We sell educational toys through our own web shop and need a line-following robot kit for children from about ten, bought by parents and school clubs. It follows black tape on a white floor and plays a tune. At an obstacle it stops, backs off, turns and finds the line again, and coloured lights show what it is doing. It should have a character's look, because the picture sells it.

The child builds it at a kitchen table with a small cross-head screwdriver and household scissors, without soldering. Most refunds come from parts broken in the post and from robots that "don't work", so cells put in backwards must do no harm, and a robot that rears up must come down on its wheels. Anyone at the table should see whether the power is off, and off must cut everything.

The maker is a small plastics and metal-stamping shop with an assembly bench. It can pay for two new injection moulds, no more.

| Item | Target or limit |
|---|---|
| Volume | 30,000 kits a year |
| Size, ready to run, switch in any position | 120 wide x 110 long x 80 mm high at most |
| Mass with cells | 200 g at most |
| Track | black tape, 15 to 20 mm wide, on white |
| Speed on open floor, fresh cells | 0.2 to 0.4 m/s |
| Supply | household cells, 4.5 V, 2.2 W on average |
| Running time on one set | 3 h |
| Finger push on the power switch | 20 N |
| Drop of the packed kit | 1 m, everything still works |
| Safety | EN 62115, electric toys, including a jammed drive |
| Cost, packed, at the factory gate | 7 US dollars, for a shop price near 20 |

# The design

**What the numbers ask for**

An average of 2.2 W at 4.5 V is 0.49 A, so three hours take about 1.5 Ah. Three AAA cells hold less than that. Three C cells hold plenty but weigh about 200 g, the whole allowance. Three alkaline AA cells weigh 69 g and should just do it.

The other loads are small. At 163 g the robot weighs 1.6 N. The hard cases are a jammed wheel, a finger on the switch and a start that lifts the nose.

**Motors that are also the frame**

The drive is two bought TT gear motors, 48:1, one per wheel, so the robot steers by speed difference and turns on the spot. A third moulded part, a chassis, would break the two-mould limit. A cut plate would need brackets and more screws. Instead the gearboxes are bolted to each other over two 4 mm nylon spacers by two M3 x 45 screws. The grip is 4 x 9.4 + 4 = 41.6 mm and the nut takes 2.4 mm, so 1 mm of thread shows.

**Cells on top, not behind**

From the floor sensors to the gearboxes' rear lugs is already about 74 mm. A 48 mm wide cell holder laid crosswise behind them would make 122 mm, over the limit. On top of the gearboxes, with the cells running lengthwise, it keeps the robot to 98 mm. Foam tape fixes it, so the child has no more screws to place there. The speaker hangs under the rear overhang.

**Wheel size, speed and grip**

The motors turn at 150 rpm free at 4.5 V. A 65 mm wheel would run at 0.51 m/s, too fast. A 40 mm tyre gives pi x 0.04 x 2.5 = 0.31 m/s. The tyre is a bought 32 x 3 O-ring, stretched 6 % into a moulded wheel's groove.

With a friction of 1 and all the weight on the tyres, each wheel can use 0.8 N x 20 mm = 16 N mm. The motor gives 30 N mm at its 0.45 A limit, so the tyres slip before the drive stalls. The gearbox's plain shaft bearings are enough for under 1 N a wheel.

If something does jam a wheel, 0.45 A through about 6 ohm makes 1.2 W in the motor. That is why the current is limited; unlimited, it would be 0.75 A and 3.4 W.

**One upright board as the face**

A board lying flat over the motors would sit more than 30 mm above the floor and need a second board for the floor sensors. Standing across the motors' front ends, one 1.6 mm FR4 board carries the floor sensors low, the obstacle sensor facing forward and the lights in its ears; that sensor and those lights aren't in the model yet. It is also the character.

The motors' 10 mm end bosses sit in two 10.2 mm holes and locate it; they become the eyes. Two cable ties pull it back against the motors, each round a web between the eyes and a frame spacer. Screws would need threaded holes that the motors don't have.

The front support is an M5 cap nut, slipped on a tab at the chin and soldered. A ball caster rolls better but costs more, and only a small part of 1.6 N rests there.

**Reading the tape**

One sensor can't tell which side the line has gone to. Two lamp-and-sensor pairs look at spots 11 mm either side of the middle. A 20 mm tape reaches 10 mm, so the spots' centres lie 1 mm out on the white; with a 15 mm tape it is 3.5 mm.

**Keeping it off its back**

I estimate the mass centre 8 mm ahead of the axle and 11 mm above it. Weight then holds the nose down with 1.6 x 8 = 13 N mm, and the two wheels can work against it with 2 x 16 = 32 before the tyres slip. A hard start lifts the nose, so the controller ramps the motors. A tail on the cell holder hangs 4.7 mm above the floor and lands after about 8 degrees. The mass centre would pass the axle only at about 36 degrees, so the robot drops back.

**A switch you can see**

A slide switch on the board is cheaper, but its state can't be seen across a table. A knife switch on the holder's rear wall can. It joins the middle cell to the left one, so opening it cuts everything. The lever swings from 18 degrees, shut, to 130, open. A wave washer under its rivet makes it stiff: about 100 N mm, or 3.5 N at the tip.

A lever that has only just left its contact is off but looks nearly shut. So a red lamp on each face of the board, at the neck of the left ear, is lit while power is on.

**What 30,000 a year pays for**

- The wheel and the cell holder are the two moulds, both in ABS. The wheel needs two slides for its groove. The holder parts at the cells' axes, with a slide at each end for the rivet holes.
- The link plate and terminal tags are blanked from 0.3 mm brass. The switch jaw is phosphor bronze, because its tongue must spring. The lever is 0.8 mm spring steel. All are nickel plated.
- The contacts are riveted, not pushed in, so that a dropped parcel can't shake them loose.
- Two pads and a disc of double-sided foam are die-cut.

**Leads and building order**

Four pairs of 26 AWG leads end in plugs behind the board: battery, speaker and two motors. A 1.1 A resettable fuse and a transistor that blocks reversed cells follow the battery socket. In a motor socket the battery would bypass both, so its plug and socket have three ways, one of them empty, and the plug is 2 mm too wide for the other sockets. It passes through a 9 mm wide window at the holder's front foot.

The shop solders the board and the leads, rivets the holder and tapes the speaker on. The child bolts the motors together, ties on the board and trims the ties, screws on the wheels, tapes down the holder, plugs in the leads and fits the cells. Cells lift out for replacement. The holder comes off only by cutting its tape.

**Check against the brief**

- Volume: met; the moulds and press tools suit 30,000 a year.
- Size: met. It is 107 mm over the ears, 98 mm from floor sensors to pivot rivet, and 68 mm high as the lever passes upright.
- Mass: met, 163 g.
- Track: the spots' centres clear both tape widths, but by only 1 mm a side on 20 mm tape, where each spot's edge will see some black. To be tested.
- Speed: to be tested. With about 1 ohm in the supply, 0.5 A leaves 4.0 V and 0.28 m/s without load. At 15 N mm a wheel, a quarter of the stall torque at 4.5 V, it would fall to about 0.2 m/s.
- Supply: 4.5 V met; 2.2 W to be tested.
- Three hours: to be tested. After 1.5 Ah at 0.5 A a cell gives only about 0.9 V, which leaves the motors' rail 2.7 - 0.5 = 2.2 V. A driver that lets go at 2.7 V would stop the motors well before that, so this one works down to 2 V. At the full 1.1 A the rail would still sink to 1.6 V, so the controller lowers the driver's current limit as the cells tire: 0.2 A a motor and up to 0.2 A for the rest, speaker included, leave 2.7 - 0.6 = 2.1 V. By the motor's figures that is only about 5 N mm a wheel, or 0.25 N of push, so driving and turning on tired cells must be tested too. At 2.2 V the robot does 0.15 m/s at most; the brief sets its speed for fresh cells.
- 20 N on the switch: missed by the foam, the rest to be tested. The lever sees about 950 MPa flatwise, which tempered spring steel carries. The foam is the weak link: with the robot held in the hand and the upright lever's tip pushed down and back, 20 N x 55 mm over about 2,800 mm3 pulls 0.39 MPa at the pads' front edge. Foam tape is good for about 0.1, so cable ties must hold the holder too; their path has to be worked out, and must let the cells lift out.
- Line following, tune, obstacle routine and coloured lights: not shown. The missing parts must be placed and the controller's program written, then tried on the track.
- Packed drop: to be tested, once the packing is designed.
- EN 62115: to be tested, including how hot a jammed motor gets at 1.2 W.
- Power off, cutting everything: met. Visible: met, by the lever when it is well open and by the two red lamps in any position.
- Two moulds: met.
- Build with screwdriver and scissors: met, though the frame nuts must be held by hand.
- Rearing and reversed cells: provided for, to be tested.
- Cost: not costed; parts, labour and packing must be added up against the 7 dollars before release. The missing chassis, stock gear motors, O-ring tyres, cable ties and cap-nut skid serve it.

One more point is open: the speaker's and the motors' sockets are alike, so one of their plugs can go into the wrong one. A motor's socket could put 0.45² x 8 = 1.6 W into the 0.5 W speaker, so the speaker needs a plug and socket that fit no other. Clear marking has to sort the two motors: print on the board to name each socket, and a paper flag on each pair of leads to name its plug. Neither is drawn yet.

The model that follows doesn't have the ties that hold the holder down, the obstacle sensor, the ear lights or the circuit's chips, transistors and fuse yet, and that holds up its release. Next:

1. Work out the ties' path.
2. Redraw the holder before its mould is cut.
3. Place the missing parts on the board and change the speaker's plug and socket.

design.py (build123d, millimetres) builds the pieces and their assembly, and ends with product, the parts list, where each made piece names the folder of its shop programs. Its other words: bodies: what moves as one, the first standing still; joins: how the copies of a body hold; joints: a tree, each at 0 in the pose drawn; holds_by: the pair that keeps a setting, or hand, or load; flexible: thin and springy; stops: copies that meet at the end of a range; rolls: how it runs on the floor; cables: drawn only; order: each copy with the way it comes from, and how far; show: about six seconds of the product at work; set: formed after fitting; along: threaded on before the wire is fixed; bends: pressed aside as the other moves; in_place: wound, tied or threaded where it sits; yearly: how many are made in a year; spec: the ratings, loads, sizes and flows of such a product; drives: what moves each axis. Part 1 of 2:

FILE: design.py
"""Line-following robot kit: two TT gear motors bolted into a frame, a face-shaped board and a 3 x AA holder with a knife switch."""
import math
from itertools import accumulate

from build123d import *


# ---------------------------------------------------------------- sizes
DRAFT = 0.6  # degrees, on moulded walls
LEAN = math.tan(math.radians(DRAFT))
PLAY = 0.2  # on the diameter of moulded running fits
CHAMFER, ROOT_R = 0.3, 0.4  # lead-ins, and the roots of moulded walls
UP = (Align.CENTER, Align.CENTER, Align.MIN)
DOWN = (Align.CENTER, Align.CENTER, Align.MAX)

# Chassis: origin in the middle of the axle; the robot drives toward -y, so its left side is +x
NOSE_UP = 5  # degrees, as it stands on the skid
SPACER_L, SPACER_D, SPACER_BORE, FRAME_SCREW_L = 4, 6, 3.2, 45

# TT gear motor 1:48, bought whole: z along the output shaft from the case's seam, the motor at -x
CASE_W, CASE_H = 22.5, 9.4  # 22.5 wide, two halves of 9.4
CASE_FRONT, CASE_REAR, CASE_CORNER, CASE_EDGE = -25.7, 11.3, 5, 0.5
SLEEVE_END, SLEEVE_R, SLEEVE_H = -37, 11.2, 8.7
MOTOR_FACE = -25  # where the can seats
HOOK_X, HOOK_L, HOOK_W, HOOK_H = -29.6, 3, 4, 1.2  # the strap's catch
TAB_END, TAB_W, TAB_H, TAB_HOLE_X, TAB_HOLE = 17, 5.4, 1.5, 14.3, 3
MOUNT_X, MOUNT_PITCH, MOUNT_HOLE = -20.5, 17.5, 3.1  # TT gear motor: two M3 holes, 17.5 apart
CASE_SCREW_X, CASE_SCREW_PITCH = -22.5, 10.2
CASE_SCREW_D, CASE_SCREW_L, CASE_SCREW_HEAD = 1.7, 14, (3.2, 1.4)
CORE_HOLE_X, CORE_HOLE_PITCH, CORE_HOLE = -24, 16.4, 1.6  # beside the screws, in the inner half
PEG_X, PEG_D, PEG_H = -11, 4, 2  # locating peg
SHAFT_D, SHAFT_FLATS, SHAFT_OUT = 5.4, 3.7, 9  # TT gear motor's output shaft
SHAFT_IN, SHAFT_PILOT, SHAFT_PILOT_L = 4.5, 1.8, 7

# Its size 130 motor: z along the rotor from the can's front
MOTOR_D, MOTOR_FLATS, CAN_L, MOTOR_L = 20.1, 15.1, 20, 25
CAN_WALL, CAN_NOTCH = 0.5, (3, 1.5)
EYE_D, EYE_L = 10, 2.3  # the end cap's boss
ROTOR_D, ROTOR_BACK = 2, 27.8
MOTOR_TAG_AT, MOTOR_TAG_Y, MOTOR_TAG, MOTOR_TAG_EYE = -22.8, 5.6, (3.2, 1.8, 0.3), 0.9
STRAP_W, STRAP_T, STRAP_END, STRAP_RING, STRAP_PAD = 7.5, 0.8, -26.4, 13, (9.5, 10)

# Wheel: z outward from the hub's inner end
TYRE_BORE, TYRE_CORD = 34, 3  # O-ring 32 x 3, as stretched by 6 % into its groove
WHEEL_D, RIM_W, TYRE_AT, WHEEL_L = 36, 4.6, 9.6, 13.8
WHEEL_BOSS, WHEEL_HUB, WHEEL_GAP = 22, 8.6, 1
WHEEL_WALL, RIM_BORE, WHEEL_RIBS, WHEEL_RIB = 1.5, 31, 6, 1
WHEEL_SCREW_D, WHEEL_SCREW_L, WHEEL_SCREW_HEAD, WHEEL_SCREW_SINK = 2.2, 10, (4.2, 1.8), 0.6

# Face board: origin between the eyes, y up, the back on z = 0
BOARD_T = 1.6
FACE_W, CHIN, CHEEK_R, CROWN_TOP, TEMPLE = 72, -17.5, 14, 26.5, 19
EAR_AT, EAR_R, NECK_W, NECK_ANGLE = (43.5, 30.5), 9.8, 9, 48
ROUTER_R = 1
TIE_W, TIE_T, TIE_HEAD, TIE_HEAD_AT = 2.5, 1, (4.7, 5, 3.6), -28.5  # two cable ties draw the board against the motors
TIE_WEB, TIE_SLOT = (1.1, 5.6), (3.6, 1.3)  # each passes round one web between the eyes
SPOT_X = 11  # on each side of the tape, lamp and sensor are aimed at one spot on the floor
LAMP_D, LAMP_L, LAMP_OUT, LAMP_TILT, LAMP_TIP, LAMP_PADS = 5, 8.6, 1.2, -30, 4.2, 15.4  # floor emitters; tip and pads from the spot
SENSOR_D, SENSOR_L, SENSOR_OUT, SENSOR_TILT, SENSOR_TIP, SENSOR_PADS = 3, 5.2, 2.2, 15, 3.6, 11.6
LAMP_NOTCH = (7, 2)  # its width, and the web to the lamp's pads
LEG_PITCH, LEG_D, LEG_HOLE = 2.54, 0.5, 0.9
SOCKETS = {"battery": (22, 18), "speaker": (30, 13.5), "left motor": (29, -9.5), "right motor": (-29, -9.5)}
SOCKET, SOCKET_MOUTH, SOCKET_FLOOR, SOCKET_PITCH, SOCKET_HOLE, PLUG_TOP = (5.9, 4.5, 6), (4.9, 3.3), 1.2, 2, 0.75, 8  # JST PH, two ways; the battery's has three, so that its plug enters no other
POWER_LAMP, POWER_LAMP_AT = (3.2, 1.6, 1.1), (35.5, 21.5)  # one on each face, at the neck of the left ear
NUT_D, NUT_AF, NUT_HEX, NUT_H, NUT_DOME, NUT_DEPTH = 5, 8, 4, 10, 7.6, 6  # DIN 1587 M5
SKID_NOTCH, SKID_TAB = 10.4, (3.6, 5)  # the tab, 3.94 over its corners, slips into the nut's core of 4.13
SKID_PAD = (7, 2.4)  # the nut is pushed up to the notch's shoulder and soldered to such a pad on each face

# Cell holder: origin in the middle of its underside, the cells along y
CELL_D, CELL_L, CELL_PIP = 14.3, 50.3, (5.1, 1.2)  # IEC LR6 (AA), 14.5 x 50.5 at most
HOLDER_L, HOLDER_H, HOLDER_CORNER, HOLDER_Y = 58, 15.5, 3.5, 7
BAY_R, SIDE_WALL, END_WALL = 7.3, 1.2, 1.8
HOLDER_FLOOR, DIVIDER_T, DIVIDER_L, DIVIDER_OVER = 1.2, 0.9, 42, 1  # the dividers rise past the cells' axes
CELL_PITCH = 2 * BAY_R + DIVIDER_T
HOLDER_W = 2 * (CELL_PITCH + BAY_R + SIDE_WALL)
CELL_Z = HOLDER_FLOOR + CELL_D / 2
LIP_ANGLE, LIP_SPAN, SCALLOP = 26, (8.5, 25), (14, 4.5)  # 0.6 over the outer cells
MIDDLE_LIP_ANGLE, MIDDLE_LIP_L = 23, 14  # 0.4 over the middle cell, from each divider
WINDOW_X = 4  # from a cell's axis to the window under its lip
LEAD_WINDOW_X, LEAD_WINDOW = -CELL_PITCH / 2, (9, 7.5, 2.9)  # in the front wall's foot and the floor: the battery plug passes it
TAIL_H, TAIL_W, TAIL_DEPTH, TAIL_WALL = 25, 13, (5.5, 3.2), 1.6  # tail stop, 4.7 over the floor: it lands when the robot rears 8 degrees
EYELET_D, EYELET_WALL, EYELET_FLANGE, EYELET_ROLL, EYELET_SEAT = 2.5, 0.3, (4.2, 0.5), (3.8, 0.5), (6, 0.3)
RIVET_PLAY = 0.1
EYELET_HOLE = EYELET_D + RIVET_PLAY
CONTACT_T, CONTACT_D = 0.3, 9
CRADLE, CRADLE_PLAY = 0.5, 0.1  # a step on each end wall, with a pocket for each plate
TAG_ANGLE, TAG_L, TAG_W, TAG_EYE = 60, 6.3, 2.8, 1.2
LEVER_L, LEVER_W = 28, 4.6
LEVER_T, LEVER_EYE = 0.8, 10
LEVER_SHUT, LEVER_DRAWN, LEVER_OPEN = 18, 37, 130
LEVER_RECESS = LEVER_T - CONTACT_T  # the shut blade lifts the jaw's tongue by 0.3
LEVER_BUTTRESS = 10.5  # from the pivot: the open lever lies on it with its whole thickness
PIVOT_D, PIVOT_WALL, PIVOT_FLANGE, PIVOT_ROLL = 3, 0.5, (6, 0.5), (4.2, 0.5)  # tubular rivet 3 x 0.5 x 6; its wide flange bears on the wave washer
PIVOT_HOLE, PIVOT_BOSS = PIVOT_D + RIVET_PLAY, (9, 0.9)  # 2.2 of wall bears the rivet
WASHER_BORE, WASHER_D, WASHER_T = 3.2, 7, 0.5  # ISO 7089 M3 and DIN 137 M3
WAVE_H = 0.7  # the wave washer as set: over 100 N, so that the lever takes 100 N mm, 3.5 N at its tip
JAW_FOOT, JAW_REACH, JAW_SLIT, JAW_BRIDGE, JAW_OVERLAP = 4.6, 7.2, 0.9, 2, 1.5
JAW_LIP_W, JAW_LIP_L, JAW_FLARE, JAW_BEND_R = 2.3, 1, 30, 0.6
BLADE_EDGE = CELL_PITCH * math.sin(math.radians(LEVER_SHUT)) - LEVER_W / 2  # the shut blade's, from the jaw's eyelet
JAW_TONGUE = BLADE_EDGE + JAW_OVERLAP
SPRING_WIRE, SPRING_FREE = 0.6, 7  # conical battery spring, 1.8 N/mm and 0.05 ohm
SPRING_R, SPRING_TURNS = (1.6, 4, 2.5), (0.75, 0.5, 2.5, 0.4)  # eye, base and tip; turns of eye, flat spiral, cone and tip
CELLS = [(-CELL_PITCH, 1), (0, -1), (CELL_PITCH, 1)]  # x, and the end wall at which its minus pole and its spring lie
PLUS_EYELETS = [(x, -side) for x, side in CELLS if x]  # the middle cell's plus pole bears on the lever's pivot
EYELETS = CELLS + PLUS_EYELETS
SPRING_L = HOLDER_L - 2 * END_WALL - CELL_L - 2 * CONTACT_T - EYELET_ROLL[1]
TAPE_T, HOLDER_TAPE, HOLDER_TAPE_AT, SPEAKER_TAPE = 1.5, (15, 27), (10, -7.5), 10

# Speaker, under the holder's overhang and ahead of the tail stop
SPEAKER_Y, SPEAKER_D, SPEAKER_H, SPEAKER_RIM, SPEAKER_RIM_H = 22, 20, 4, 1.6, 0.5
SPEAKER_TRAY, SPEAKER_FLOOR, SPEAKER_CUP, SPEAKER_VENT = 2, 14.6, 10, 1.6

LEAD_D = 1.2  # 26 AWG

# Places that follow from the sizes
AXLE_Z = TYRE_BORE / 2 + TYRE_CORD
DRIVE_X = SPACER_L / 2 + CASE_H
BOARD_Y = MOTOR_FACE - MOTOR_L - STRAP_T
HOLDER_Z = CASE_W / 2 + TAPE_T
STRAP_GAP = SLEEVE_H + 0.05
SKID_TOP = NUT_H - NUT_DOME / 2 + (NUT_DOME / 2 - AXLE_Z + (BOARD_Y - BOARD_T / 2) * math.sin(math.radians(NOSE_UP))) / math.cos(math.radians(NOSE_UP))
SPOT_Y = ((BOARD_Y - BOARD_T - SENSOR_OUT) * math.sin(math.radians(NOSE_UP)) - AXLE_Z) / math.cos(math.radians(NOSE_UP))
LAMPS = [Location((side * SPOT_X, SPOT_Y), side * LAMP_TILT) * Pos(0, LAMP_PADS) for side in (1, -1)]  # on the board, left and right
SENSORS = [Location((side * SPOT_X, SPOT_Y), side * SENSOR_TILT) * Pos(0, SENSOR_PADS) for side in (1, -1)]


def polar(radius, degrees):
    return radius * math.cos(math.radians(degrees)), radius * math.sin(math.radians(degrees))


def pair(x, pitch):
    """Two places either side of the x axis."""
    return [(x, pitch / 2), (x, -pitch / 2)]


def core_pin(tip, length):
    """A cored hole that narrows along +z to that diameter."""
    with BuildPart() as pin:
        Cone(tip / 2 + LEAN * length, tip / 2, length, align=UP)
    return pin.part


# ---------------------------------------------------------------- gear motor
def flatted(diameter, flats):
    """A circle with two flats that face +y and -y."""
    with BuildSketch() as outline:
        Circle(diameter / 2)
        Rectangle(diameter + 1, flats, mode=Mode.INTERSECT)
    return outline.sketch


def case_half():
    """What both halves share: gearbox, motor sleeve, strap hook, rear tab and holes."""
    with BuildPart() as half:
        with BuildSketch() as outline:
            with Locations((CASE_FRONT, 0)):
                Rectangle(CASE_REAR - CASE_FRONT, CASE_W, align=(Align.MIN, Align.CENTER))
            fillet(outline.vertices().group_by(Axis.X)[-1], CASE_CORNER)
            fillet(outline.vertices().group_by(Axis.X)[0], 0.7)
        extrude(amount=CASE_H, taper=DRAFT)
        fillet(half.edges().group_by(Axis.Z)[-1], CASE_EDGE)
        with BuildSketch(Plane.YZ.offset(SLEEVE_END)):
            add(flatted(2 * SLEEVE_R, 2 * SLEEVE_H))
            split(bisect_by=Plane.ZX)
        extrude(amount=MOTOR_FACE - SLEEVE_END)
        with BuildSketch(Plane.XZ):  # hook for the strap: a ramp and a square catch
            Polygon((HOOK_X - HOOK_L, SLEEVE_H), (HOOK_X, SLEEVE_H), (HOOK_X, SLEEVE_H + HOOK_H), (HOOK_X - HOOK_L / 3, SLEEVE_H + HOOK_H), align=None)
        extrude(amount=HOOK_W / 2, both=True)
        with BuildSketch() as tab:
            with Locations((CASE_REAR - 1, 0)):
                Rectangle(TAB_END - CASE_REAR + 1, TAB_W, align=(Align.MIN, Align.CENTER))
            fillet(tab.vertices().group_by(Axis.X)[-1], 1)
            with Locations((TAB_HOLE_X, 0)):
                Circle(TAB_HOLE / 2, mode=Mode.SUBTRACT)
        extrude(amount=TAB_H)
        extrude(Plane.YZ.offset(MOTOR_FACE) * flatted(MOTOR_D + 0.1, MOTOR_FLATS + 0.1), SLEEVE_END - MOTOR_FACE, mode=Mode.SUBTRACT)
        with Locations(*pair(MOUNT_X, MOUNT_PITCH)):
            Hole(MOUNT_HOLE / 2)
        with Locations(*pair(CASE_SCREW_X, CASE_SCREW_PITCH)):
            Hole(CASE_SCREW_D / 2)
    return half.part


def make_inner_case():
    """The half toward the robot's middle."""
    with BuildPart() as case:
        add(case_half())
        Cylinder((SHAFT_D + PLAY) / 2, SHAFT_IN + PLAY / 2, align=UP, mode=Mode.SUBTRACT)
        with Locations((0, 0, CASE_H)), Locations(*pair(CORE_HOLE_X, CORE_HOLE_PITCH)):
            Hole(CORE_HOLE / 2, 2 * CORE_HOLE)
    return case.part


def make_outer_case():
    """The half toward the wheel: the shaft and the case screws pass through it."""
    with BuildPart() as case:
        add(case_half())
        with Locations((PEG_X, 0, CASE_H)):
            Cylinder(PEG_D / 2, PEG_H, align=UP)
        chamfer(case.edges().group_by(Axis.Z)[-1], CHAMFER)
        Hole((SHAFT_D + PLAY) / 2)
        with Locations((0, 0, CASE_H)), Locations(*pair(CASE_SCREW_X, CASE_SCREW_PITCH)):
            Hole(CASE_SCREW_HEAD[0] / 2 + 0.1, CASE_SCREW_HEAD[1])
    return case.part


def make_motor_strap():
    """It lies over the motor's end cap and hooks on both sides of the sleeve."""
    face = MOTOR_FACE - MOTOR_L
    with BuildPart() as strap:
        with BuildSketch() as loop:
            with Locations((face - STRAP_T, 0)):
                Rectangle(STRAP_END - face + STRAP_T, 2 * (STRAP_GAP + STRAP_T), align=(Align.MIN, Align.CENTER))
            fillet(loop.vertices().group_by(Axis.X)[0], STRAP_T)
            with Locations((face, 0)):
                Rectangle(STRAP_END - face, 2 * STRAP_GAP, align=(Align.MIN, Align.CENTER), mode=Mode.SUBTRACT)
        extrude(amount=STRAP_W / 2, both=True)
        with BuildSketch(Plane.XZ.offset(STRAP_GAP), Plane.XZ.offset(-STRAP_GAP - STRAP_T)):  # its ends widen round the hooks
            with Locations((STRAP_END, 0)):
                RectangleRounded(*STRAP_PAD, 1, align=(Align.MAX, Align.CENTER))
        extrude(amount=STRAP_T)
        with BuildSketch(Plane.YZ.offset(face)):
            Circle(STRAP_RING / 2)
        extrude(amount=-STRAP_T)
        with BuildSketch(Plane.YZ.offset(face)):
            Circle((EYE_D + PLAY) / 2)
        extrude(amount=-STRAP_T, mode=Mode.SUBTRACT)
        with Locations((HOOK_X, 0, 0)):  # windows for the hooks
            Box(HOOK_L + 0.6, CASE_W, HOOK_W + 0.4, align=(Align.MAX, Align.CENTER, Align.CENTER), mode=Mode.SUBTRACT)
    return strap.part


def make_output_shaft():
    flats, end = CASE_H + WHEEL_GAP / 2, CASE_H + SHAFT_OUT
    with BuildPart() as shaft:
        with Locations((0, 0, -SHAFT_IN)):
            Cylinder(SHAFT_D / 2, flats + SHAFT_IN, align=UP)
        extrude(Plane.XY.offset(flats) * flatted(SHAFT_D, SHAFT_FLATS), end - flats, taper=DRAFT)
        chamfer(shaft.edges().group_by(Axis.Z)[-1], CHAMFER)
        with Locations((0, 0, end)):
            Hole(SHAFT_PILOT / 2, SHAFT_PILOT_L)
    return shaft.part


def make_motor_can():
    """With the rotor's rear end, which shows in the eye."""
    with BuildPart() as can:
        extrude(flatted(MOTOR_D, MOTOR_FLATS), -CAN_L)
        fillet(can.edges().group_by(Axis.Z)[-1], 0.9)
        with BuildSketch(Plane.XY.offset(-CAN_L)):  # lugs, bent in to lock the end cap
            with GridLocations(MOTOR_D, 0, 2, 1):
                Rectangle(2 * CAN_WALL, CAN_NOTCH[0])
        extrude(amount=CAN_NOTCH[1], mode=Mode.SUBTRACT)
        Cylinder(ROTOR_D / 2, ROTOR_BACK, align=DOWN)
        chamfer(can.edges().group_by(Axis.Z)[0], 0.2)
    return can.part


def make_motor_cap():
    with BuildPart() as cap:
        extrude(Plane.XY.offset(-CAN_L) * flatted(MOTOR_D, MOTOR_FLATS), CAN_L - MOTOR_L)
        fillet(cap.edges().group_by(Axis.Z)[0], 1.2)
        with Locations((0, 0, -MOTOR_L)):
            Cylinder(EYE_D / 2, EYE_L, align=DOWN)
        chamfer(cap.edges().group_by(Axis.Z)[0], CHAMFER)
        with Locations(Location((0, 0, -MOTOR_L - EYE_L), (180, 0, 0))):  # rear bush in its recess, and a vent
            CounterBoreHole(ROTOR_D / 2, 2, 0.8)
            with Locations((0, -3.4, 0)):
                Hole(0.8, 2 * EYE_L)
        with BuildSketch(Plane.XY.offset(-CAN_L)):  # grooves for the tool that bends the can's lugs
            with GridLocations(MOTOR_D, 0, 2, 1):
                Rectangle(4 * CAN_WALL, CAN_NOTCH[0])
        extrude(amount=CAN_L - MOTOR_L, mode=Mode.SUBTRACT)
    return cap.part


def make_motor_brushes():
    """Their outer ends: two solder tags on the end cap's flat."""
    with BuildPart() as brushes:
        with BuildSketch(Plane.XZ.offset(-MOTOR_FLATS / 2)):
            with Locations((0, MOTOR_TAG_AT)), GridLocations(2 * MOTOR_TAG_Y, 0, 2, 1):
                SlotOverall(*MOTOR_TAG[:2])
                Circle(MOTOR_TAG_EYE / 2, mode=Mode.SUBTRACT)
        extrude(amount=-MOTOR_TAG[2])
    return brushes.part


# ---------------------------------------------------------------- wheel
def make_wheel():
    rim_in, rim_out = TYRE_AT - RIM_W / 2, TYRE_AT + RIM_W / 2
    web, dish = rim_out - WHEEL_WALL, WHEEL_L - WHEEL_WALL
    hub, boss, bore = WHEEL_HUB / 2, WHEEL_BOSS / 2, RIM_BORE / 2
    with BuildPart() as wheel:
        with BuildSketch(Plane.XZ) as section:
            Polygon((0, 0), (hub - LEAN * dish, 0), (hub, dish), (boss - WHEEL_WALL - 0.1, dish), (boss - WHEEL_WALL, web), (bore - 0.1, web), (bore, rim_in), (WHEEL_D / 2, rim_in), (WHEEL_D / 2, rim_out), (boss, rim_out), (boss - 0.1, WHEEL_L), (0, WHEEL_L), align=None)
            fillet(section.vertices().group_by(Axis.Y)[-1].sort_by(Axis.X)[-1], 0.6)
            fillet(section.vertices().filter_by(lambda v: rim_in < v.Y < WHEEL_L and hub - 0.1 < v.X < bore), ROOT_R)
            with Locations(((TYRE_BORE + TYRE_CORD) / 2, TYRE_AT)):  # groove for the O-ring
                Circle(TYRE_CORD / 2, mode=Mode.SUBTRACT)
        revolve(axis=Axis.Z)
        with BuildSketch(Plane.XY.offset(web + 0.3)):  # ribs in the dish
            with PolarLocations((hub + boss - WHEEL_WALL) / 2, WHEEL_RIBS):
                Rectangle(boss - WHEEL_WALL - hub + 1, WHEEL_RIB)
        extrude(amount=dish - web, taper=-2 * DRAFT)
        extrude(flatted(SHAFT_D + 0.1, SHAFT_FLATS + 0.1), SHAFT_OUT - WHEEL_GAP, taper=DRAFT, mode=Mode.SUBTRACT)  # TT output shaft
        chamfer(wheel.faces().sort_by(Axis.Z)[0].inner_wires()[0].edges(), 0.4)
        add(core_pin(WHEEL_SCREW_D + 0.2, WHEEL_L), mode=Mode.SUBTRACT)
        with Locations((0, 0, WHEEL_L)):
            Cylinder(WHEEL_SCREW_HEAD[0] / 2 + 0.15, WHEEL_SCREW_SINK, align=DOWN, mode=Mode.SUBTRACT)
    return wheel.part


def make_tyre():
    with BuildPart() as tyre:
        Torus((TYRE_BORE + TYRE_CORD) / 2, TYRE_CORD / 2)
    return tyre.part


# ---------------------------------------------------------------- board, what is soldered to it, and its ties
def make_cable_tie():
    """A closed loop round a web of the board and a spacer; x runs along the robot, y is up."""
    spacer, radius = Vector(MOUNT_X, MOUNT_PITCH / 2), SPACER_D / 2
    low, high = (Vector(BOARD_Y, level) for level in TIE_WEB)
    front = Vector(-BOARD_T, 0)

    def touch(corner, side):
        reach = corner - spacer
        return spacer + (reach.normalized() * radius).rotate(Axis.Z, side * math.degrees(math.acos(radius / reach.length)))

    under, over = touch(low, 1), touch(high, -1)
    with BuildSketch() as inside:
        with BuildLine():
            Polyline(over, high, high + front, low + front, low, under)
            ThreePointArc(under, spacer + Vector(radius, 0), over)
        make_face()
    with BuildPart() as tie:
        with BuildSketch():
            offset(inside.sketch, TIE_T)
            add(inside.sketch, mode=Mode.SUBTRACT)
        extrude(amount=TIE_W / 2, both=True)
        strand = (over - high).normalized()
        with BuildSketch(Plane(high + strand * (TIE_HEAD_AT - BOARD_Y), x_dir=(0, 0, 1), z_dir=strand.rotate(Axis.Z, 90))):
            RectangleRounded(TIE_HEAD[0], TIE_HEAD[1], 1)
        extrude(amount=TIE_HEAD[2])
    return tie.part


def board_outline():
    with BuildSketch() as face:
        with BuildLine() as edge:
            Polyline((-FACE_W / 2, TEMPLE), (-FACE_W / 2, CHIN), (FACE_W / 2, CHIN), (FACE_W / 2, TEMPLE))
            ThreePointArc((FACE_W / 2, TEMPLE), (0, CROWN_TOP), (-FACE_W / 2, TEMPLE))
        make_face()
        fillet(face.vertices().group_by(Axis.Y)[0], CHEEK_R)
        for side in (1, -1):
            with Locations((side * EAR_AT[0], EAR_AT[1])):
                Circle(EAR_R)
                Rectangle(2.5 * EAR_R, NECK_W, rotation=90 - side * (90 - NECK_ANGLE), align=(Align.MAX, Align.CENTER))
        fillet(face.vertices().filter_by(lambda v: 0 < v.Y < EAR_AT[1]), ROUTER_R)
        with Locations(*LAMPS), Locations((0, -LAMP_NOTCH[1])):
            RectangleRounded(LAMP_NOTCH[0], LAMP_PADS, ROUTER_R / 2, align=(Align.CENTER, Align.MAX), mode=Mode.SUBTRACT)
        fillet(face.vertices().group_by(Axis.Y)[0].filter_by(lambda v: abs(v.X) < FACE_W / 2 - CHEEK_R - 0.1), ROUTER_R / 2)
        with Locations((0, SKID_TOP)):
            Rectangle(SKID_NOTCH, NUT_H, align=(Align.CENTER, Align.MAX), mode=Mode.SUBTRACT)
            Rectangle(*SKID_TAB, align=(Align.CENTER, Align.MAX))
        chamfer(face.vertices().group_by(Axis.Y)[0], 0.5)
        with Locations((DRIVE_X, 0), (-DRIVE_X, 0)):  # eyes: the bosses of the size 130 motors
            Circle((EYE_D + PLAY) / 2, mode=Mode.SUBTRACT)
        RectangleRounded(TIE_SLOT[0], 2 * TIE_WEB[0], ROUTER_R / 2, mode=Mode.SUBTRACT)
        with GridLocations(0, 2 * TIE_WEB[1] + TIE_SLOT[1], 1, 2):
            RectangleRounded(*TIE_SLOT, ROUTER_R / 2, mode=Mode.SUBTRACT)
    return face.sketch


def make_face_board():
    with BuildPart() as board:
        extrude(board_outline(), BOARD_T, dir=(0, 0, 1))
        with Locations(*LAMPS, *SENSORS):
            with GridLocations(LEG_PITCH, 0, 2, 1):
                Hole(LEG_HOLE / 2)
        for name, place in SOCKETS.items():
            with Locations(place), GridLocations(SOCKET_PITCH, 0, 3 if name == "battery" else 2, 1):
                Hole(SOCKET_HOLE / 2)
    return board.part


def leaded_optic(diameter, length, out, tip):
    """A clear domed part that looks along -y; its legs are bent into the board and clipped flush. Origin: between its holes, on the board's back."""
    axis = BOARD_T + out
    with BuildPart() as optic:
        with Locations(Location((0, tip, axis), (-90, 0, 0))):
            Cylinder(diameter / 2, length, align=UP)
        fillet(optic.edges().group_by(Axis.Y)[0], diameter / 2 - 0.05)
        with Locations(Location((0, tip + length, axis), (-90, 0, 0))):
            Cylinder(diameter / 2 + 0.4, 1, align=DOWN)  # flange
        with BuildSketch(Plane.YZ.offset(LEG_PITCH / 2), Plane.YZ.offset(-LEG_PITCH / 2)):
            with BuildLine():
                FilletPolyline((tip + length - 0.5, axis), (0, axis), (0, 0), radius=0.8)
            trace(line_width=LEG_D)
        extrude(amount=LEG_D / 2, both=True)
    return optic.part


def make_floor_lamp():
    return leaded_optic(LAMP_D, LAMP_L, LAMP_OUT, LAMP_TIP - LAMP_PADS)


def make_floor_sensor():
    return leaded_optic(SENSOR_D, SENSOR_L, SENSOR_OUT, SENSOR_TIP - SENSOR_PADS)


def make_power_lamp():
    with BuildPart() as lamp:
        Box(*POWER_LAMP, align=UP)
    return lamp.part


def jst_socket(ways):
    """Each way past the second widens it by one pitch."""
    wider = (ways - 2) * SOCKET_PITCH
    with BuildPart() as socket:
        Box(SOCKET[0] + wider, SOCKET[1], SOCKET[2], align=UP)
        with Locations((0, 0, SOCKET_FLOOR)):
            Box(SOCKET_MOUTH[0] + wider, SOCKET_MOUTH[1], SOCKET[2], align=UP, mode=Mode.SUBTRACT)
            Box(1.6, SOCKET[1], SOCKET[2], align=(Align.CENTER, Align.MIN, Align.MIN), mode=Mode.SUBTRACT)  # keyway
        with Locations((0, 0, -BOARD_T - 0.8)), GridLocations(SOCKET_PITCH, 0, ways, 1):
            Cylinder(LEG_D / 2 + 0.05, BOARD_T + SOCKET[2] - 0.5, align=UP)
    return socket.part


def make_socket():
    return jst_socket(2)


def make_battery_socket():
    return jst_socket(3)


def jst_plug(ways):
    """It widens with its socket."""
    wider = (ways - 2) * SOCKET_PITCH
    with BuildPart() as plug:
        with Locations((0, 0, SOCKET_FLOOR)):
            Box(SOCKET_MOUTH[0] + wider, SOCKET_MOUTH[1], PLUG_TOP - SOCKET_FLOOR, align=UP)
            chamfer(plug.edges().group_by(Axis.Z)[0], CHAMFER)
            Box(1.4, SOCKET[1] / 2, PLUG_TOP - SOCKET_FLOOR, align=(Align.CENTER, Align.MIN, Align.MIN))  # key
        with Locations((0, 0, PLUG_TOP)):
            Box(SOCKET[0] + wider, SOCKET[1], 1, align=DOWN)  # grip
            with GridLocations(SOCKET_PITCH, 0, ways, 1):
                CounterBoreHole(LEG_D / 2 + 0.05, LEAD_D / 2 + 0.05, 2, PLUG_TOP)
    return plug.part


def make_plug():
    return jst_plug(2)


def make_battery_plug():
    return jst_plug(3)


# ---------------------------------------------------------------- cell holder
def end_wall(side):
    """The inside of the holder's rear (1) or front (-1) wall, from the middle cell's axis; y is up."""
    return Plane((0, side * (HOLDER_L / 2 - END_WALL), CELL_Z), x_dir=(side, 0, 0), z_dir=(0, -side, LEAN))


def outer_wall(x, side):
    """The outside of that wall, on a cell's axis."""
    return Plane((x, side * HOLDER_L / 2, CELL_Z), x_dir=(1, 0, 0), z_dir=(0, side, 0))


def holder_outline():
    """The holder seen from its end; it is widest at the cells' axes."""
    half = HOLDER_W / 2
    with BuildSketch() as outline:
        Polygon((0, 0), (half - LEAN * CELL_Z, 0), (half, CELL_Z), (half - LEAN * (HOLDER_H - CELL_Z), HOLDER_H), (0, HOLDER_H), align=None)
        fillet(outline.vertices().group_by(Axis.Y)[-1].sort_by(Axis.X)[-1], HOLDER_CORNER)
        mirror(about=Plane.YZ)
    return outline.sketch


def lip_window(angle, start, end):
    """The room under a lip on the +x side of a cell at x = 0, open through the floor."""
    x, z = polar(BAY_R, angle)
    mid_x, mid_z = polar(BAY_R, angle / 2)
    with BuildPart() as window:
        with BuildSketch(Plane.XZ):
            with BuildLine():
                Polyline((x, CELL_Z + z), (WINDOW_X + 1, CELL_Z + z), (WINDOW_X, 0), (BAY_R + LEAN * CELL_Z, 0), (BAY_R, CELL_Z))
                ThreePointArc((BAY_R, CELL_Z), (mid_x, CELL_Z + mid_z), (x, CELL_Z + z))
            make_face()
        extrude(amount=HOLDER_L / 2, both=True)
        with BuildSketch(Plane.YZ):
            Polygon((start - 1, 0), (end + 1, 0), (end + 0.2, HOLDER_H), (start - 0.2, HOLDER_H), align=None)
        extrude(amount=HOLDER_W, mode=Mode.INTERSECT)
    return window.part


def floor_windows():
    """Under the six lips, and at the front wall's foot for the leads."""
    with BuildPart() as windows:
        with Locations((CELL_PITCH, 0, 0)):
            add(lip_window(LIP_ANGLE, *LIP_SPAN))
        mirror(about=Plane.XZ)
        add(lip_window(MIDDLE_LIP_ANGLE, -MIDDLE_LIP_L / 2, MIDDLE_LIP_L / 2))
        mirror(about=Plane.YZ)
        with BuildSketch():
            with Locations((LEAD_WINDOW_X, -HOLDER_L / 2)):
                RectangleRounded(LEAD_WINDOW[0], 2 * LEAD_WINDOW[1], 0.8)
        extrude(amount=LEAD_WINDOW[2], taper=DRAFT)
    return windows.part


def finger_room():
    """A notch through both side walls."""
    with BuildPart() as room:
        with BuildSketch(Plane.YZ):
            with Locations((0, CELL_Z)):
                Trapezoid(SCALLOP[0], CELL_Z - SCALLOP[1], 65, rotation=180, align=(Align.CENTER, Align.MIN))
        extrude(amount=HOLDER_W, both=True)
    return room.part


def holder_lips():
    """Four arch from the side walls over the outer cells, and one from each divider over the middle cell."""
    tip_x, tip_z = polar(BAY_R, MIDDLE_LIP_ANGLE)
    back = BAY_R + DIVIDER_T
    with BuildPart() as outer:
        with BuildSketch(Plane.XZ):
            with Locations((CELL_PITCH, CELL_Z)):
                Circle(BAY_R + SIDE_WALL)
                Circle(BAY_R, mode=Mode.SUBTRACT)
                Polygon((0, 0), (CELL_D, 0), polar(CELL_D, LIP_ANGLE), align=None, mode=Mode.INTERSECT)
        extrude(amount=HOLDER_L / 2, both=True)
        with BuildSketch(Plane.YZ):
            Polygon((LIP_SPAN[0], CELL_Z), (LIP_SPAN[1], CELL_Z), (LIP_SPAN[1] - 1, HOLDER_H), (LIP_SPAN[0] + 1, HOLDER_H), align=None)
        extrude(amount=HOLDER_W, mode=Mode.INTERSECT)
        mirror(about=Plane.XZ)
    with BuildPart() as lips:
        with BuildSketch(Plane.XZ):  # with a lead-in on top
            with Locations((0, CELL_Z)):
                Polygon((tip_x, 0), (back, 0), (back - LEAN * (tip_z + 1), tip_z + 1), (BAY_R + 0.2, tip_z + 1), (tip_x, tip_z), align=None)
                Circle(BAY_R, mode=Mode.SUBTRACT)
        extrude(amount=MIDDLE_LIP_L, both=True)
        with BuildSketch(Plane.YZ):
            with Locations((0, CELL_Z)):
                Trapezoid(MIDDLE_LIP_L, HOLDER_H - CELL_Z, 82, align=(Align.CENTER, Align.MIN))
        extrude(amount=HOLDER_W, mode=Mode.INTERSECT)
        add(outer.part)
        mirror(about=Plane.YZ)
    return lips.part


def cradle(side):
    """The step on an end wall. Each plate drops into its pocket, which holds it on its hole and keeps it from turning."""
    inside, top = CELL_PITCH + BAY_R + 0.3, HOLDER_H - CELL_Z - 0.2
    eye, tail = Vector(polar(TAG_L, -TAG_ANGLE)), TAG_W / 2 + CRADLE_PLAY
    with BuildSketch() as step:
        with Locations((0, -0.3)):
            Rectangle(2 * inside, CELL_Z - HOLDER_FLOOR, align=(Align.CENTER, Align.MAX))
        with Locations((-CELL_PITCH, 0)):  # terminal tag
            Circle(CONTACT_D / 2 + CRADLE_PLAY, mode=Mode.SUBTRACT)
            SlotCenterPoint(eye / 2, eye, 2 * tail, mode=Mode.SUBTRACT)
            Polygon((0, 0), eye, eye + (tail, 0), (eye.X + tail + 0.1, 0), align=None, mode=Mode.SUBTRACT)
        if side < 0:
            with Locations((CELL_PITCH / 2, 0)):  # link plate
                SlotCenterToCenter(CELL_PITCH, CONTACT_D + 2 * CRADLE_PLAY, mode=Mode.SUBTRACT)
        else:
            Polygon((-LEVER_BUTTRESS, -1), (0, -1), (0, top), (0.2 - LEVER_BUTTRESS, top), align=None)
            left, right, foot = -JAW_REACH - CRADLE_PLAY, CONTACT_D / 2 + CRADLE_PLAY, -JAW_FOOT - CRADLE_PLAY
            with Locations(Location((CELL_PITCH, 0), LEVER_SHUT)):  # jaw
                Polygon((left, foot), (right, foot), (right + JAW_FOOT / 2, 0), (left, JAW_FOOT), align=None, mode=Mode.SUBTRACT)
    return end_wall(side) * step.sketch


def lever_sweep():
    """The lever swings in this recess; its edges are the stops."""
    eye = LEVER_EYE / 2 + PLAY / 2
    with BuildSketch() as swept:
        for angle in (LEVER_SHUT, LEVER_OPEN):
            with Locations(polar(LEVER_L / 2, angle)):
                SlotCenterToCenter(LEVER_L, LEVER_W + 0.06, rotation=angle)
        Polygon((0, 0), polar(LEVER_L, LEVER_SHUT), polar(LEVER_L, LEVER_OPEN), align=None)
        Circle(eye)
        Polygon((0, 0), (0, eye), (-eye - 0.1, eye * 0.7), (-eye, 0), align=None)
    return end_wall(1) * swept.sketch


def tail_stop():
    """A channel that hangs from the rear wall; it meets the floor long before the robot can tip, and guards the speaker."""
    rear, lean = HOLDER_L / 2, LEAN * TAIL_H
    with BuildPart() as tail:
        for drop, inset, depth in zip((0, TAIL_H), (0, lean), TAIL_DEPTH):
            with BuildSketch(Plane.XY.offset(-drop)) as section:
                with Locations((0, rear - inset)):
                    Rectangle(TAIL_W - 2 * inset, depth, align=(Align.CENTER, Align.MAX))
                fillet(section.vertices().group_by(Axis.Y)[-1], TAIL_WALL)
                with Locations((0, rear - TAIL_WALL + inset)):
                    RectangleRounded(TAIL_W - 2 * (TAIL_WALL - inset), TAIL_W, ROOT_R, align=(Align.CENTER, Align.MAX), mode=Mode.SUBTRACT)
        loft(ruled=True)
        fillet(tail.edges().group_by(Axis.Z)[0].sort_by(Axis.Y)[-1], 0.6)
    return tail.part


def make_cell_holder():
    inside, end = CELL_PITCH + BAY_R, HOLDER_L / 2 - END_WALL
    with BuildPart() as holder:
        extrude(Plane.XZ * holder_outline(), HOLDER_L / 2, both=True)
        with BuildSketch(Plane.XY.offset(CELL_Z)):
            Rectangle(2 * inside, 2 * end)
        extrude(amount=HOLDER_FLOOR - CELL_Z, taper=DRAFT, mode=Mode.SUBTRACT)
        with BuildSketch(Plane.XY.offset(CELL_Z)):
            Rectangle(HOLDER_W + 2, 2 * end)
        extrude(amount=HOLDER_H, taper=-DRAFT, mode=Mode.SUBTRACT)
        add(finger_room(), mode=Mode.SUBTRACT)
        with BuildSketch(Plane.XY.offset(HOLDER_FLOOR)):  # dividers
            with GridLocations(CELL_PITCH, 0, 2, 1):
                Rectangle(DIVIDER_T + LEAN * CELL_D, DIVIDER_L)
        extrude(amount=CELL_D / 2 + DIVIDER_OVER, taper=DRAFT)
        add(holder_lips())
        for side in (1, -1):
            extrude(cradle(side), CRADLE, dir=end_wall(side).z_dir, both=True)
        extrude(lever_sweep().moved(Pos(-LEVER_RECESS * end_wall(1).z_dir)), END_WALL, dir=end_wall(1).z_dir, mode=Mode.SUBTRACT)
        add(floor_windows(), mode=Mode.SUBTRACT)
        add(tail_stop())
        with BuildSketch(outer_wall(0, 1)):
            Circle(PIVOT_BOSS[0] / 2)
        extrude(amount=PIVOT_BOSS[1], taper=10)
        with Locations(outer_wall(0, 1).offset(PIVOT_BOSS[1])):
            CounterSinkHole(PIVOT_HOLE / 2, PIVOT_HOLE / 2 + CHAMFER, END_WALL + PIVOT_BOSS[1], 90)
        for wall in (outer_wall(x, side) for x, side in EYELETS):
            with Locations(wall):
                Hole(EYELET_SEAT[0] / 2, EYELET_SEAT[1])
            with Locations(wall.offset(-EYELET_SEAT[1])):
                CounterSinkHole(EYELET_HOLE / 2, EYELET_HOLE / 2 + CHAMFER, END_WALL, 90)
    return holder.part


def make_link_plate():
    """Joins two neighbouring cells at the front."""
    with BuildPart() as plate:
        with BuildSketch():
            SlotCenterToCenter(CELL_PITCH, CONTACT_D)
            with GridLocations(CELL_PITCH, 0, 2, 1):
                Circle(EYELET_HOLE / 2, mode=Mode.SUBTRACT)
        extrude(amount=CONTACT_T)
    return plate.part


def make_terminal_tag():
    """A lead is soldered into the eye of its tail."""
    with BuildPart() as tag:
        with BuildSketch() as blank:
            Circle(CONTACT_D / 2)
            with Locations(polar(TAG_L / 2, -TAG_ANGLE)):
                SlotCenterToCenter(TAG_L, TAG_W, rotation=-TAG_ANGLE)
            fillet(blank.vertices().filter_by(lambda v: v.Y < -1 and abs(math.hypot(v.X, v.Y) - CONTACT_D / 2) < 0.01), 0.6)
            Circle(EYELET_HOLE / 2, mode=Mode.SUBTRACT)
            with Locations(polar(TAG_L, -TAG_ANGLE)):
                Circle(TAG_EYE / 2, mode=Mode.SUBTRACT)
        extrude(amount=CONTACT_T)
    return tag.part


def jaw_blank(lip):
    """The jaw in the flat: its plate ends beside the shut lever; the tongue springs from its foot and, with a lip of that length, reaches over the blade."""
    top, slit = BLADE_EDGE - 0.25, JAW_LIP_W - JAW_REACH
    with BuildSketch() as blank:
        with Locations((-JAW_REACH, -JAW_FOOT)):
            Rectangle(JAW_REACH + CONTACT_D / 2, JAW_FOOT + top, align=Align.MIN)
            Rectangle(JAW_LIP_W, JAW_FOOT + JAW_TONGUE + lip, align=Align.MIN)
        with Locations((slit, JAW_BRIDGE - JAW_FOOT)):
            RectangleRounded(JAW_SLIT, CONTACT_D, 0.4, align=Align.MIN, mode=Mode.SUBTRACT)
        fillet(blank.vertices().filter_by(lambda v: abs(v.Y + JAW_FOOT) < 0.01 or (abs(v.Y - top) < 0.01 and v.X > slit + 0.1)), 0.8)
        Circle(EYELET_HOLE / 2, mode=Mode.SUBTRACT)
    return blank.sketch


def make_switch_jaw():
    """The lever slides in behind its tongue, led by the flared lip."""
    centre = Vector(JAW_TONGUE, CONTACT_T + JAW_BEND_R)
    with BuildPart() as jaw:
        extrude(jaw_blank(0), CONTACT_T)
        with BuildSketch(Plane.YZ.offset(-JAW_REACH)):
            with BuildLine():
                bend = CenterArc(centre, JAW_BEND_R + CONTACT_T / 2, -90, JAW_FLARE)
                PolarLine(bend @ 1, JAW_LIP_L, JAW_FLARE)
            trace(line_width=CONTACT_T)
        extrude(amount=JAW_LIP_W, dir=(1, 0, 0))
    return jaw.part


def make_switch_lever():
    """Its wide eye lies flat on the wall and bears a push from the side."""
    with BuildPart() as lever:
        with BuildSketch() as blank:
            Circle(LEVER_EYE / 2)
            with Locations((LEVER_L / 2, 0)):
                SlotCenterToCenter(LEVER_L, LEVER_W)
            fillet(blank.vertices().filter_by(lambda v: 0 < v.X < LEVER_EYE / 2), 0.4)
            Circle(PIVOT_HOLE / 2, mode=Mode.SUBTRACT)
        extrude(amount=LEVER_T)
    return lever.part


def make_contact_spring():
    """As the cell presses it. One wire: the eye that lies under the eyelet's roll, a flat spiral out to the base, and the cone up to the tip."""
    eye, base, tip = SPRING_R
    spiral, cone, top, end = accumulate(SPRING_TURNS)
    points = []
    for turn in (end * k / 50 for k in range(51)):
        out = min(max((turn - spiral) / (cone - spiral), 0), 1)
        up = min(max((turn - cone) / (top - cone), 0), 1)
        radius = eye + (base - eye) * out * out * (3 - 2 * out) + (tip - base) * up
        points.append((*polar(radius, -360 * turn), SPRING_WIRE / 2 + (SPRING_L - SPRING_WIRE) * up))
    with BuildPart() as spring:
        with BuildLine():
            wire = Spline(*points)
        with BuildSketch(Plane(wire @ 0, z_dir=wire % 0)):
            Circle(SPRING_WIRE / 2)
        sweep()
    return spring.part


def set_rivet(diameter, wall, flange, roll, grip):
    """A tubular rivet as set: its flange lies outside the holder, and its end is rolled over inside, on z = 0."""
    with BuildPart() as rivet:
        Cylinder(roll[0] / 2, roll[1], align=UP)
        Cylinder(diameter / 2, grip, align=DOWN)
        with Locations((0, 0, -grip)):
            Cylinder(flange[0] / 2, flange[1], align=DOWN)
        Hole(diameter / 2 - wall)
        fillet(rivet.edges().group_by(Axis.Z)[0] + rivet.edges().group_by(Axis.Z)[-1], 0.3)
    return rivet.part


def make_eyelet():
    """Its roll is a cell's plus contact."""
    return set_rivet(EYELET_D, EYELET_WALL, EYELET_FLANGE, EYELET_ROLL, CONTACT_T + END_WALL - EYELET_SEAT[1])


def make_spring_eyelet():
    """Its roll clinches the spring's eye on the plate."""
    return set_rivet(EYELET_D, EYELET_WALL, EYELET_FLANGE, EYELET_ROLL, SPRING_WIRE + CONTACT_T + END_WALL - EYELET_SEAT[1])


def make_pivot_rivet():
    """It is set to a fixed height against the wave washer; its roll is the middle cell's plus contact."""
    return set_rivet(PIVOT_D, PIVOT_WALL, PIVOT_FLANGE, PIVOT_ROLL, CONTACT_T + END_WALL + PIVOT_BOSS[1] + WASHER_T + WAVE_H)


def make_pivot_washer():
    with BuildPart() as washer:
        Cylinder(WASHER_D / 2, WASHER_T, align=UP)
        Hole(WASHER_BORE / 2)
    return washer.part


def make_wave_washer():
    """Its waves span the gap between the plain washer and the rivet's flange."""
    return make_pivot_washer()


def make_cell():
    with BuildPart() as cell:
        Cylinder(CELL_D / 2, CELL_L - CELL_PIP[1], align=UP)
        fillet(cell.edges().filter_by(GeomType.CIRCLE), 0.5)
        Cylinder(CELL_PIP[0] / 2, CELL_L, align=UP)
    return cell.part


def make_holder_tape():
    with BuildPart() as tape:
        with BuildSketch():
            RectangleRounded(*HOLDER_TAPE, 1)
        extrude(amount=TAPE_T)
    return tape.part


def make_speaker_tape():
    with BuildPart() as tape:
        Cylinder(SPEAKER_TAPE / 2, TAPE_T, align=UP)
    return tape.part


# ---------------------------------------------------------------- speaker
def make_speaker_basket():
    a, b, g = SPEAKER_D / 2 - SPEAKER_RIM - 0.8, SPEAKER_FLOOR / 2, -SPEAKER_RIM_H
    with BuildPart() as basket:
        with BuildSketch(Plane.XZ):
            with BuildLine():
                Polyline((0, -SPEAKER_TRAY), (b, -SPEAKER_TRAY), (a, g), (SPEAKER_D / 2, g), (SPEAKER_D / 2, g - 0.5), (a + 0.5, g - 0.5), (b + 0.4, -SPEAKER_TRAY - 0.5), (0, -SPEAKER_TRAY - 0.5), close=True)
            make_face()
        revolve(axis=Axis.Z)
        with PolarLocations((SPEAKER_CUP + SPEAKER_FLOOR) / 4, 6):
            Hole(SPEAKER_VENT / 2)
        with Locations((0, 0, -SPEAKER_H)):  # the magnet in its cup
            Cylinder(SPEAKER_CUP / 2, SPEAKER_H - SPEAKER_TRAY, align=UP)
        fillet(basket.edges().group_by(Axis.Z)[0], 0.5)
    return basket.part


def make_speaker_cone():
    a, g, c = SPEAKER_D / 2 - SPEAKER_RIM, -SPEAKER_RIM_H, SPEAKER_CUP * 0.36
    roll, low = 0.07 * SPEAKER_D, 0.6 - SPEAKER_TRAY
    with BuildPart() as cone:
        with BuildSketch(Plane.XZ):  # rim, roll, cone and dome
            with BuildLine():
                for up in (0, 0.25):
                    Line((a - 0.02, g + up), (a - 0.8, g + up))
                    ThreePointArc((a - 0.8, g + up), (a - 0.8 - roll / 2, g + up + 0.1 * roll), (a - 0.8 - roll, g + up))
                    Line((a - 0.8 - roll, g + up), (c, low + up))
                    ThreePointArc((c, low + up), (c / 2, low + up + 0.19 * c), (0, low + up + 0.25 * c))
                Line((a - 0.02, g), (a - 0.02, g + 0.25))
                Line((0, low + 0.25 * c), (0, low + 0.25 * c + 0.25))
            make_face()
        revolve(axis=Axis.Z)
    return cone.part


def make_speaker_gasket():
    with BuildPart() as gasket:
        Cylinder(SPEAKER_D / 2, SPEAKER_RIM_H, align=DOWN)
        Hole(SPEAKER_D / 2 - SPEAKER_RIM)
    return gasket.part


def make_speaker_terminals():
    with BuildPart() as terminals:
        with Locations((0, -(SPEAKER_FLOOR + SPEAKER_CUP) / 4, -SPEAKER_TRAY - 0.5)):
            Box(SPEAKER_CUP * 0.38, (SPEAKER_FLOOR - SPEAKER_CUP) / 2 - 0.6, 0.6, align=DOWN)
            with Locations((0, 0, -0.6)), GridLocations(SOCKET_PITCH, 0, 2, 1):  # solder
                Cylinder(0.65, 0.2, align=DOWN)
    return terminals.part


# ---------------------------------------------------------------- fasteners
def pan_screw(diameter, length, head, point):
    """A cross-recessed pan-head screw with a point of that length."""
    with BuildPart() as screw:
        Cylinder(head[0] / 2, head[1], align=UP)
        fillet(screw.edges().group_by(Axis.Z)[-1], head[1] / 2)
        Cylinder(diameter / 2, length - point, align=DOWN)
        with Locations((0, 0, -length)):
            Cone(max(diameter / 2 - point / 2, 0.15), diameter / 2, point, align=UP)
        with Locations((0, 0, head[1])), PolarLocations(0, 2, angular_range=180):
            Box(head[0] / 2, diameter / 4, head[1] * 0.6, align=DOWN, mode=Mode.SUBTRACT)
    return screw.part


def hexagon(flats, height):
    with BuildPart() as nut:
        Cylinder(flats / math.sqrt(3), height, align=UP)
        chamfer(nut.edges().filter_by(GeomType.CIRCLE), flats / 15)
        with BuildSketch():
            RegularPolygon(flats / 2, 6, major_radius=False)
        extrude(amount=height, mode=Mode.INTERSECT)
    return nut.part


def make_case_screw():
    return pan_screw(CASE_SCREW_D, CASE_SCREW_L, CASE_SCREW_HEAD, 1.4)


def make_wheel_screw():
    return pan_screw(WHEEL_SCREW_D, WHEEL_SCREW_L, WHEEL_SCREW_HEAD, 1.8)


def make_frame_screw():
    return pan_screw(3, FRAME_SCREW_L, (5.6, 2.4), 0.4)  # M3, head as ISO 7045


def make_frame_nut():
    with BuildPart() as nut:  # ISO 4032 M3
        add(hexagon(5.5, 2.4))
        Hole(1.5)
    return nut.part


def make_skid_nut():
    with BuildPart() as nut:
        Cylinder(NUT_DOME / 2, NUT_H - NUT_DOME / 2, align=UP)
        with Locations((0, 0, NUT_H - NUT_DOME / 2)):
            Sphere(NUT_DOME / 2)
        add(hexagon(NUT_AF, NUT_HEX))
        Cylinder(NUT_D / 2, NUT_DEPTH, align=UP, mode=Mode.SUBTRACT)
    return nut.part


def make_spacer():
    with BuildPart() as spacer:
        Cylinder(SPACER_D / 2, SPACER_L, align=UP)
        chamfer(spacer.edges().filter_by(GeomType.CIRCLE), 0.2)
        Hole(SPACER_BORE / 2)
    return spacer.part


# ---------------------------------------------------------------- places
CHASSIS = Location((0, 0, AXLE_Z), (-NOSE_UP, 0, 0))
DRIVES = [CHASSIS * Plane((side * DRIVE_X, 0, 0), x_dir=(0, 1, 0), z_dir=(side, 0, 0)).location for side in (1, -1)]  # left, right
MOTORS = [drive * Plane.YZ.offset(MOTOR_FACE).location for drive in DRIVES]
WHEELS = [drive * Pos(0, 0, CASE_H + WHEEL_GAP) for drive in DRIVES]
BOLTS = [DRIVES[1] * Pos(x, y, 0) for x, y in pair(MOUNT_X, MOUNT_PITCH)]
BOARD = CHASSIS * Plane.XZ.offset(-BOARD_Y).location
PLUGS = {name: BOARD * Location((x, y, 0), (0, 180, 0)) for name, (x, y) in SOCKETS.items()}
HOLDER = CHASSIS * Pos(0, HOLDER_Y, HOLDER_Z)
REAR, FRONT = (HOLDER * end_wall(side).location for side in (1, -1))
PIVOT = HOLDER * outer_wall(0, 1).offset(PIVOT_BOSS[1]).location
SPEAKER = CHASSIS * Pos(0, SPEAKER_Y, HOLDER_Z - TAPE_T - SPEAKER_H) * Rot(180, 0, 0) * Rot(0, 0, 90)


def contact(x, side):
    """On the face of a contact plate, square to the cell's axis."""
    return HOLDER * Plane((x, side * (HOLDER_L / 2 - END_WALL - CONTACT_T), CELL_Z), x_dir=(side, 0, 0), z_dir=(0, -side, 0)).location


def point(frame, *xyz):
    return [round(v, 3) for v in (frame * Pos(*xyz)).position]


def way(frame, *xyz):
    return [round(v, 5) for v in ((frame * Pos(*xyz)).position - frame.position).normalized()]

if __name__ == "__main__":
    inner_case, outer_case, motor_strap, case_screw, output_shaft = make_inner_case(), make_outer_case(), make_motor_strap(), make_case_screw(), make_output_shaft()
    can, cap, brushes = make_motor_can(), make_motor_cap(), make_motor_brushes()
    wheel, tyre, wheel_screw, cable_tie = make_wheel(), make_tyre(), make_wheel_screw(), make_cable_tie()
    frame_screw, frame_nut, spacer = make_frame_screw(), make_frame_nut(), make_spacer()
    floor_lamp, floor_sensor, power_lamp, socket, plug = make_floor_lamp(), make_floor_sensor(), make_power_lamp(), make_socket(), make_plug()
    holder_tape, terminal_tag, contact_spring, cell = make_holder_tape(), make_terminal_tag(), make_contact_spring(), make_cell()
    eyelet, spring_eyelet = make_eyelet(), make_spring_eyelet()
    assembly = Compound(children=[
        *[drive * Rot(180, 0, 0) * inner_case for drive in DRIVES],  # Inner case
        *[drive * outer_case for drive in DRIVES],  # Outer case
        *[drive * Pos(x, y, CASE_H - CASE_SCREW_HEAD[1]) * case_screw for drive in DRIVES for x, y in pair(CASE_SCREW_X, CASE_SCREW_PITCH)],  # Case screw
        *[drive * output_shaft for drive in DRIVES],  # Output shaft
        *[motor * can for motor in MOTORS],  # Motor can
        *[motor * cap for motor in MOTORS],  # Motor cap
        *[motor * brushes for motor in MOTORS],  # Motor brushes
        *[drive * Rot(90, 0, 0) * motor_strap for drive in DRIVES],  # Motor strap
        *[CHASSIS * Plane((0, 0, 0), x_dir=(0, 1, 0), z_dir=(side, 0, 0)).location * cable_tie for side in (1, -1)],  # Cable tie
        *[bolt * Pos(0, 0, CASE_H) * frame_screw for bolt in BOLTS],  # Frame screw
        *[bolt * Pos(0, 0, -CASE_H - SPACER_L) * spacer for bolt in BOLTS],  # Spacer
        *[bolt * Location((0, 0, -3 * CASE_H - SPACER_L), (180, 0, 0)) * frame_nut for bolt in BOLTS],  # Frame nut
        *[hub * wheel for hub in WHEELS],  # Wheel
        *[hub * Pos(0, 0, TYRE_AT) * tyre for hub in WHEELS],  # Tyre
        *[hub * Pos(0, 0, WHEEL_L - WHEEL_SCREW_SINK) * wheel_screw for hub in WHEELS],  # Wheel screw
        BOARD * make_face_board(),  # Face board-1
        *[BOARD * place * floor_lamp for place in LAMPS],  # Floor lamp
        *[BOARD * place * floor_sensor for place in SENSORS],  # Floor sensor
        BOARD * Location((0, SKID_TOP, BOARD_T / 2), (90, 0, 0)) * make_skid_nut(),  # Skid nut-1
        *[BOARD * Location((*POWER_LAMP_AT, z), (0, turn, 0)) * power_lamp for z, turn in ((BOARD_T, 0), (0, 180))],  # Power lamp
        PLUGS["battery"] * make_battery_socket(),  # Battery socket-1
        *[place * socket for name, place in PLUGS.items() if name != "battery"],  # Socket
        PLUGS["battery"] * make_battery_plug(),  # Battery plug-1
        *[place * plug for name, place in PLUGS.items() if name != "battery"],  # Plug
        *[CHASSIS * Pos(side * HOLDER_TAPE_AT[0], HOLDER_TAPE_AT[1], CASE_W / 2) * holder_tape for side in (1, -1)],  # Holder tape
        HOLDER * make_cell_holder(),  # Cell holder-1
        FRONT * Pos(CELL_PITCH / 2, 0, 0) * make_link_plate(),  # Link plate-1
        *[wall * Pos(-CELL_PITCH, 0, 0) * terminal_tag for wall in (FRONT, REAR)],  # Terminal tag
        REAR * Location((CELL_PITCH, 0, 0), (0, 0, LEVER_SHUT)) * make_switch_jaw(),  # Switch jaw-1
        REAR * Location((0, 0, -LEVER_RECESS), (0, 0, LEVER_DRAWN)) * make_switch_lever(),  # Switch lever-1
        PIVOT * make_pivot_washer(),  # Pivot washer-1
        PIVOT * Pos(0, 0, WASHER_T) * make_wave_washer(),  # Wave washer-1
        contact(0, 1) * make_pivot_rivet(),  # Pivot rivet-1
        *[contact(x, side) * eyelet for x, side in PLUS_EYELETS],  # Eyelet
        *[contact(x, side) * Pos(0, 0, SPRING_WIRE) * spring_eyelet for x, side in CELLS],  # Spring eyelet
        *[contact(x, side) * contact_spring for x, side in CELLS],  # Contact spring
        *[contact(x, side) * Pos(0, 0, SPRING_L) * cell for x, side in CELLS],  # Cell
        CHASSIS * Pos(0, SPEAKER_Y, CASE_W / 2) * make_speaker_tape(),  # Speaker tape-1
        SPEAKER * make_speaker_basket(),  # Speaker basket-1
        SPEAKER * make_speaker_cone(),  # Speaker cone-1
        SPEAKER * make_speaker_gasket(),  # Speaker gasket-1
        SPEAKER * make_speaker_terminals(),  # Speaker terminals-1
    ])


# ---------------------------------------------------------------- product
SIDES = {1: "left", 2: "right"}
GEAR_MOTOR = "gear motor, TT type 1:48 with size 130 motor and strap, single shaft, 3-6 V, 150 rpm at 4.5 V"
LOUDSPEAKER = "small loudspeaker 20 x 4, 8 ohm, 0.5 W"
GEAR_MOTOR_PARTS = ("Inner case", "Outer case", "Motor strap", "Output shaft", "Motor can", "Motor cap", "Motor brushes")
SPEAKER_PARTS = ["Speaker basket-1", "Speaker cone-1", "Speaker gasket-1", "Speaker terminals-1"]


def hinge(name, frame):
    return {"name": name, "type": "hinge", "on": "frame", "moves": name, "at": point(frame, 0, 0, 0), "axis": way(frame, 0, 0, 1)}


def put(copies, frame, direction, travel):
    return {"put": [copies] if isinstance(copies, str) else copies, "from": way(frame, *direction), "travel": travel}


def gear_motor(n):
    return [*[f"{part}-{n}" for part in GEAR_MOTOR_PARTS], f"Case screw-{2 * n - 1}", f"Case screw-{2 * n}"]


def spring_step(copies, side):
    """Down into the holder, then against the plate."""
    return {"put": copies, "path": [[2 * v for v in way(HOLDER, 0, -side, 0)], [15 * v for v in way(HOLDER, 0, 0, 1)]]}


def lead(colour, *places):
    """A 26 AWG lead through places on the chassis."""
    spots = [Vector(point(CHASSIS, *p)) for p in places]
    ways = [((b - here).normalized() if b != here else Vector()) + ((here - a).normalized() if a != here else Vector()) for a, here, b in zip([spots[0], *spots], spots, [*spots[1:], spots[-1]])]
    return {"d": LEAD_D, "finish": f"{colour} plastic", "through": [["frame", [round(v, 2) for v in p], [round(v, 3) for v in w.normalized()]] for p, w in zip(spots, ways)]}


def into_plug(name, pole):
    """The last two places of a lead: straight into one way of a plug, counted in half pitches from its middle."""
    x, z = SOCKETS[name]
    return [(x + pole * SOCKET_PITCH / 2, BOARD_Y + PLUG_TOP + out, z) for out in (0.5, -1.9)]


def from_motor(side, level):
    """The first two places of a motor's lead: its tag, and on along the can."""
    x = side * (DRIVE_X + MOTOR_FLATS / 2 + LEAD_D / 2 + 0.2)
    return [(x, MOTOR_FACE + MOTOR_TAG_AT, level * MOTOR_TAG_Y), (x + side * 0.7, MOTOR_FACE + MOTOR_TAG_AT + 4, level * MOTOR_TAG_Y)]


TAG_X, TAG_Z = CELL_PITCH - polar(TAG_L, TAG_ANGLE)[0], HOLDER_Z + CELL_Z - polar(TAG_L, TAG_ANGLE)[1]
TAG_FRONT, TAG_REAR = (HOLDER_Y + side * (HOLDER_L / 2 - END_WALL - CONTACT_T - LEAD_D / 2) for side in (-1, 1))
FLOOR_RUN = HOLDER_Z + HOLDER_FLOOR + LEAD_D / 2 + 0.2
TAPE_RUN = HOLDER_Z - TAPE_T / 2  # the speaker's leads lie beside the tape, under the holder and clear of the wheel
SPEAKER_PAD = (SPEAKER_FLOOR + SPEAKER_CUP) / 4, HOLDER_Z - TAPE_T - 0.3

product = {
    "name": "Line-following robot kit with music and obstacle avoidance",
    "yearly": 30000,
    "pieces": {
        "Face board": {"folder": "face_board", "material": "FR4", "finish": "#2f9c72 plastic"},
        "Wheel": {"folder": "wheel", "material": "ABS", "finish": "#ffc31a plastic"},
        "Cell holder": {"folder": "cell_holder", "material": "ABS", "finish": "black plastic"},
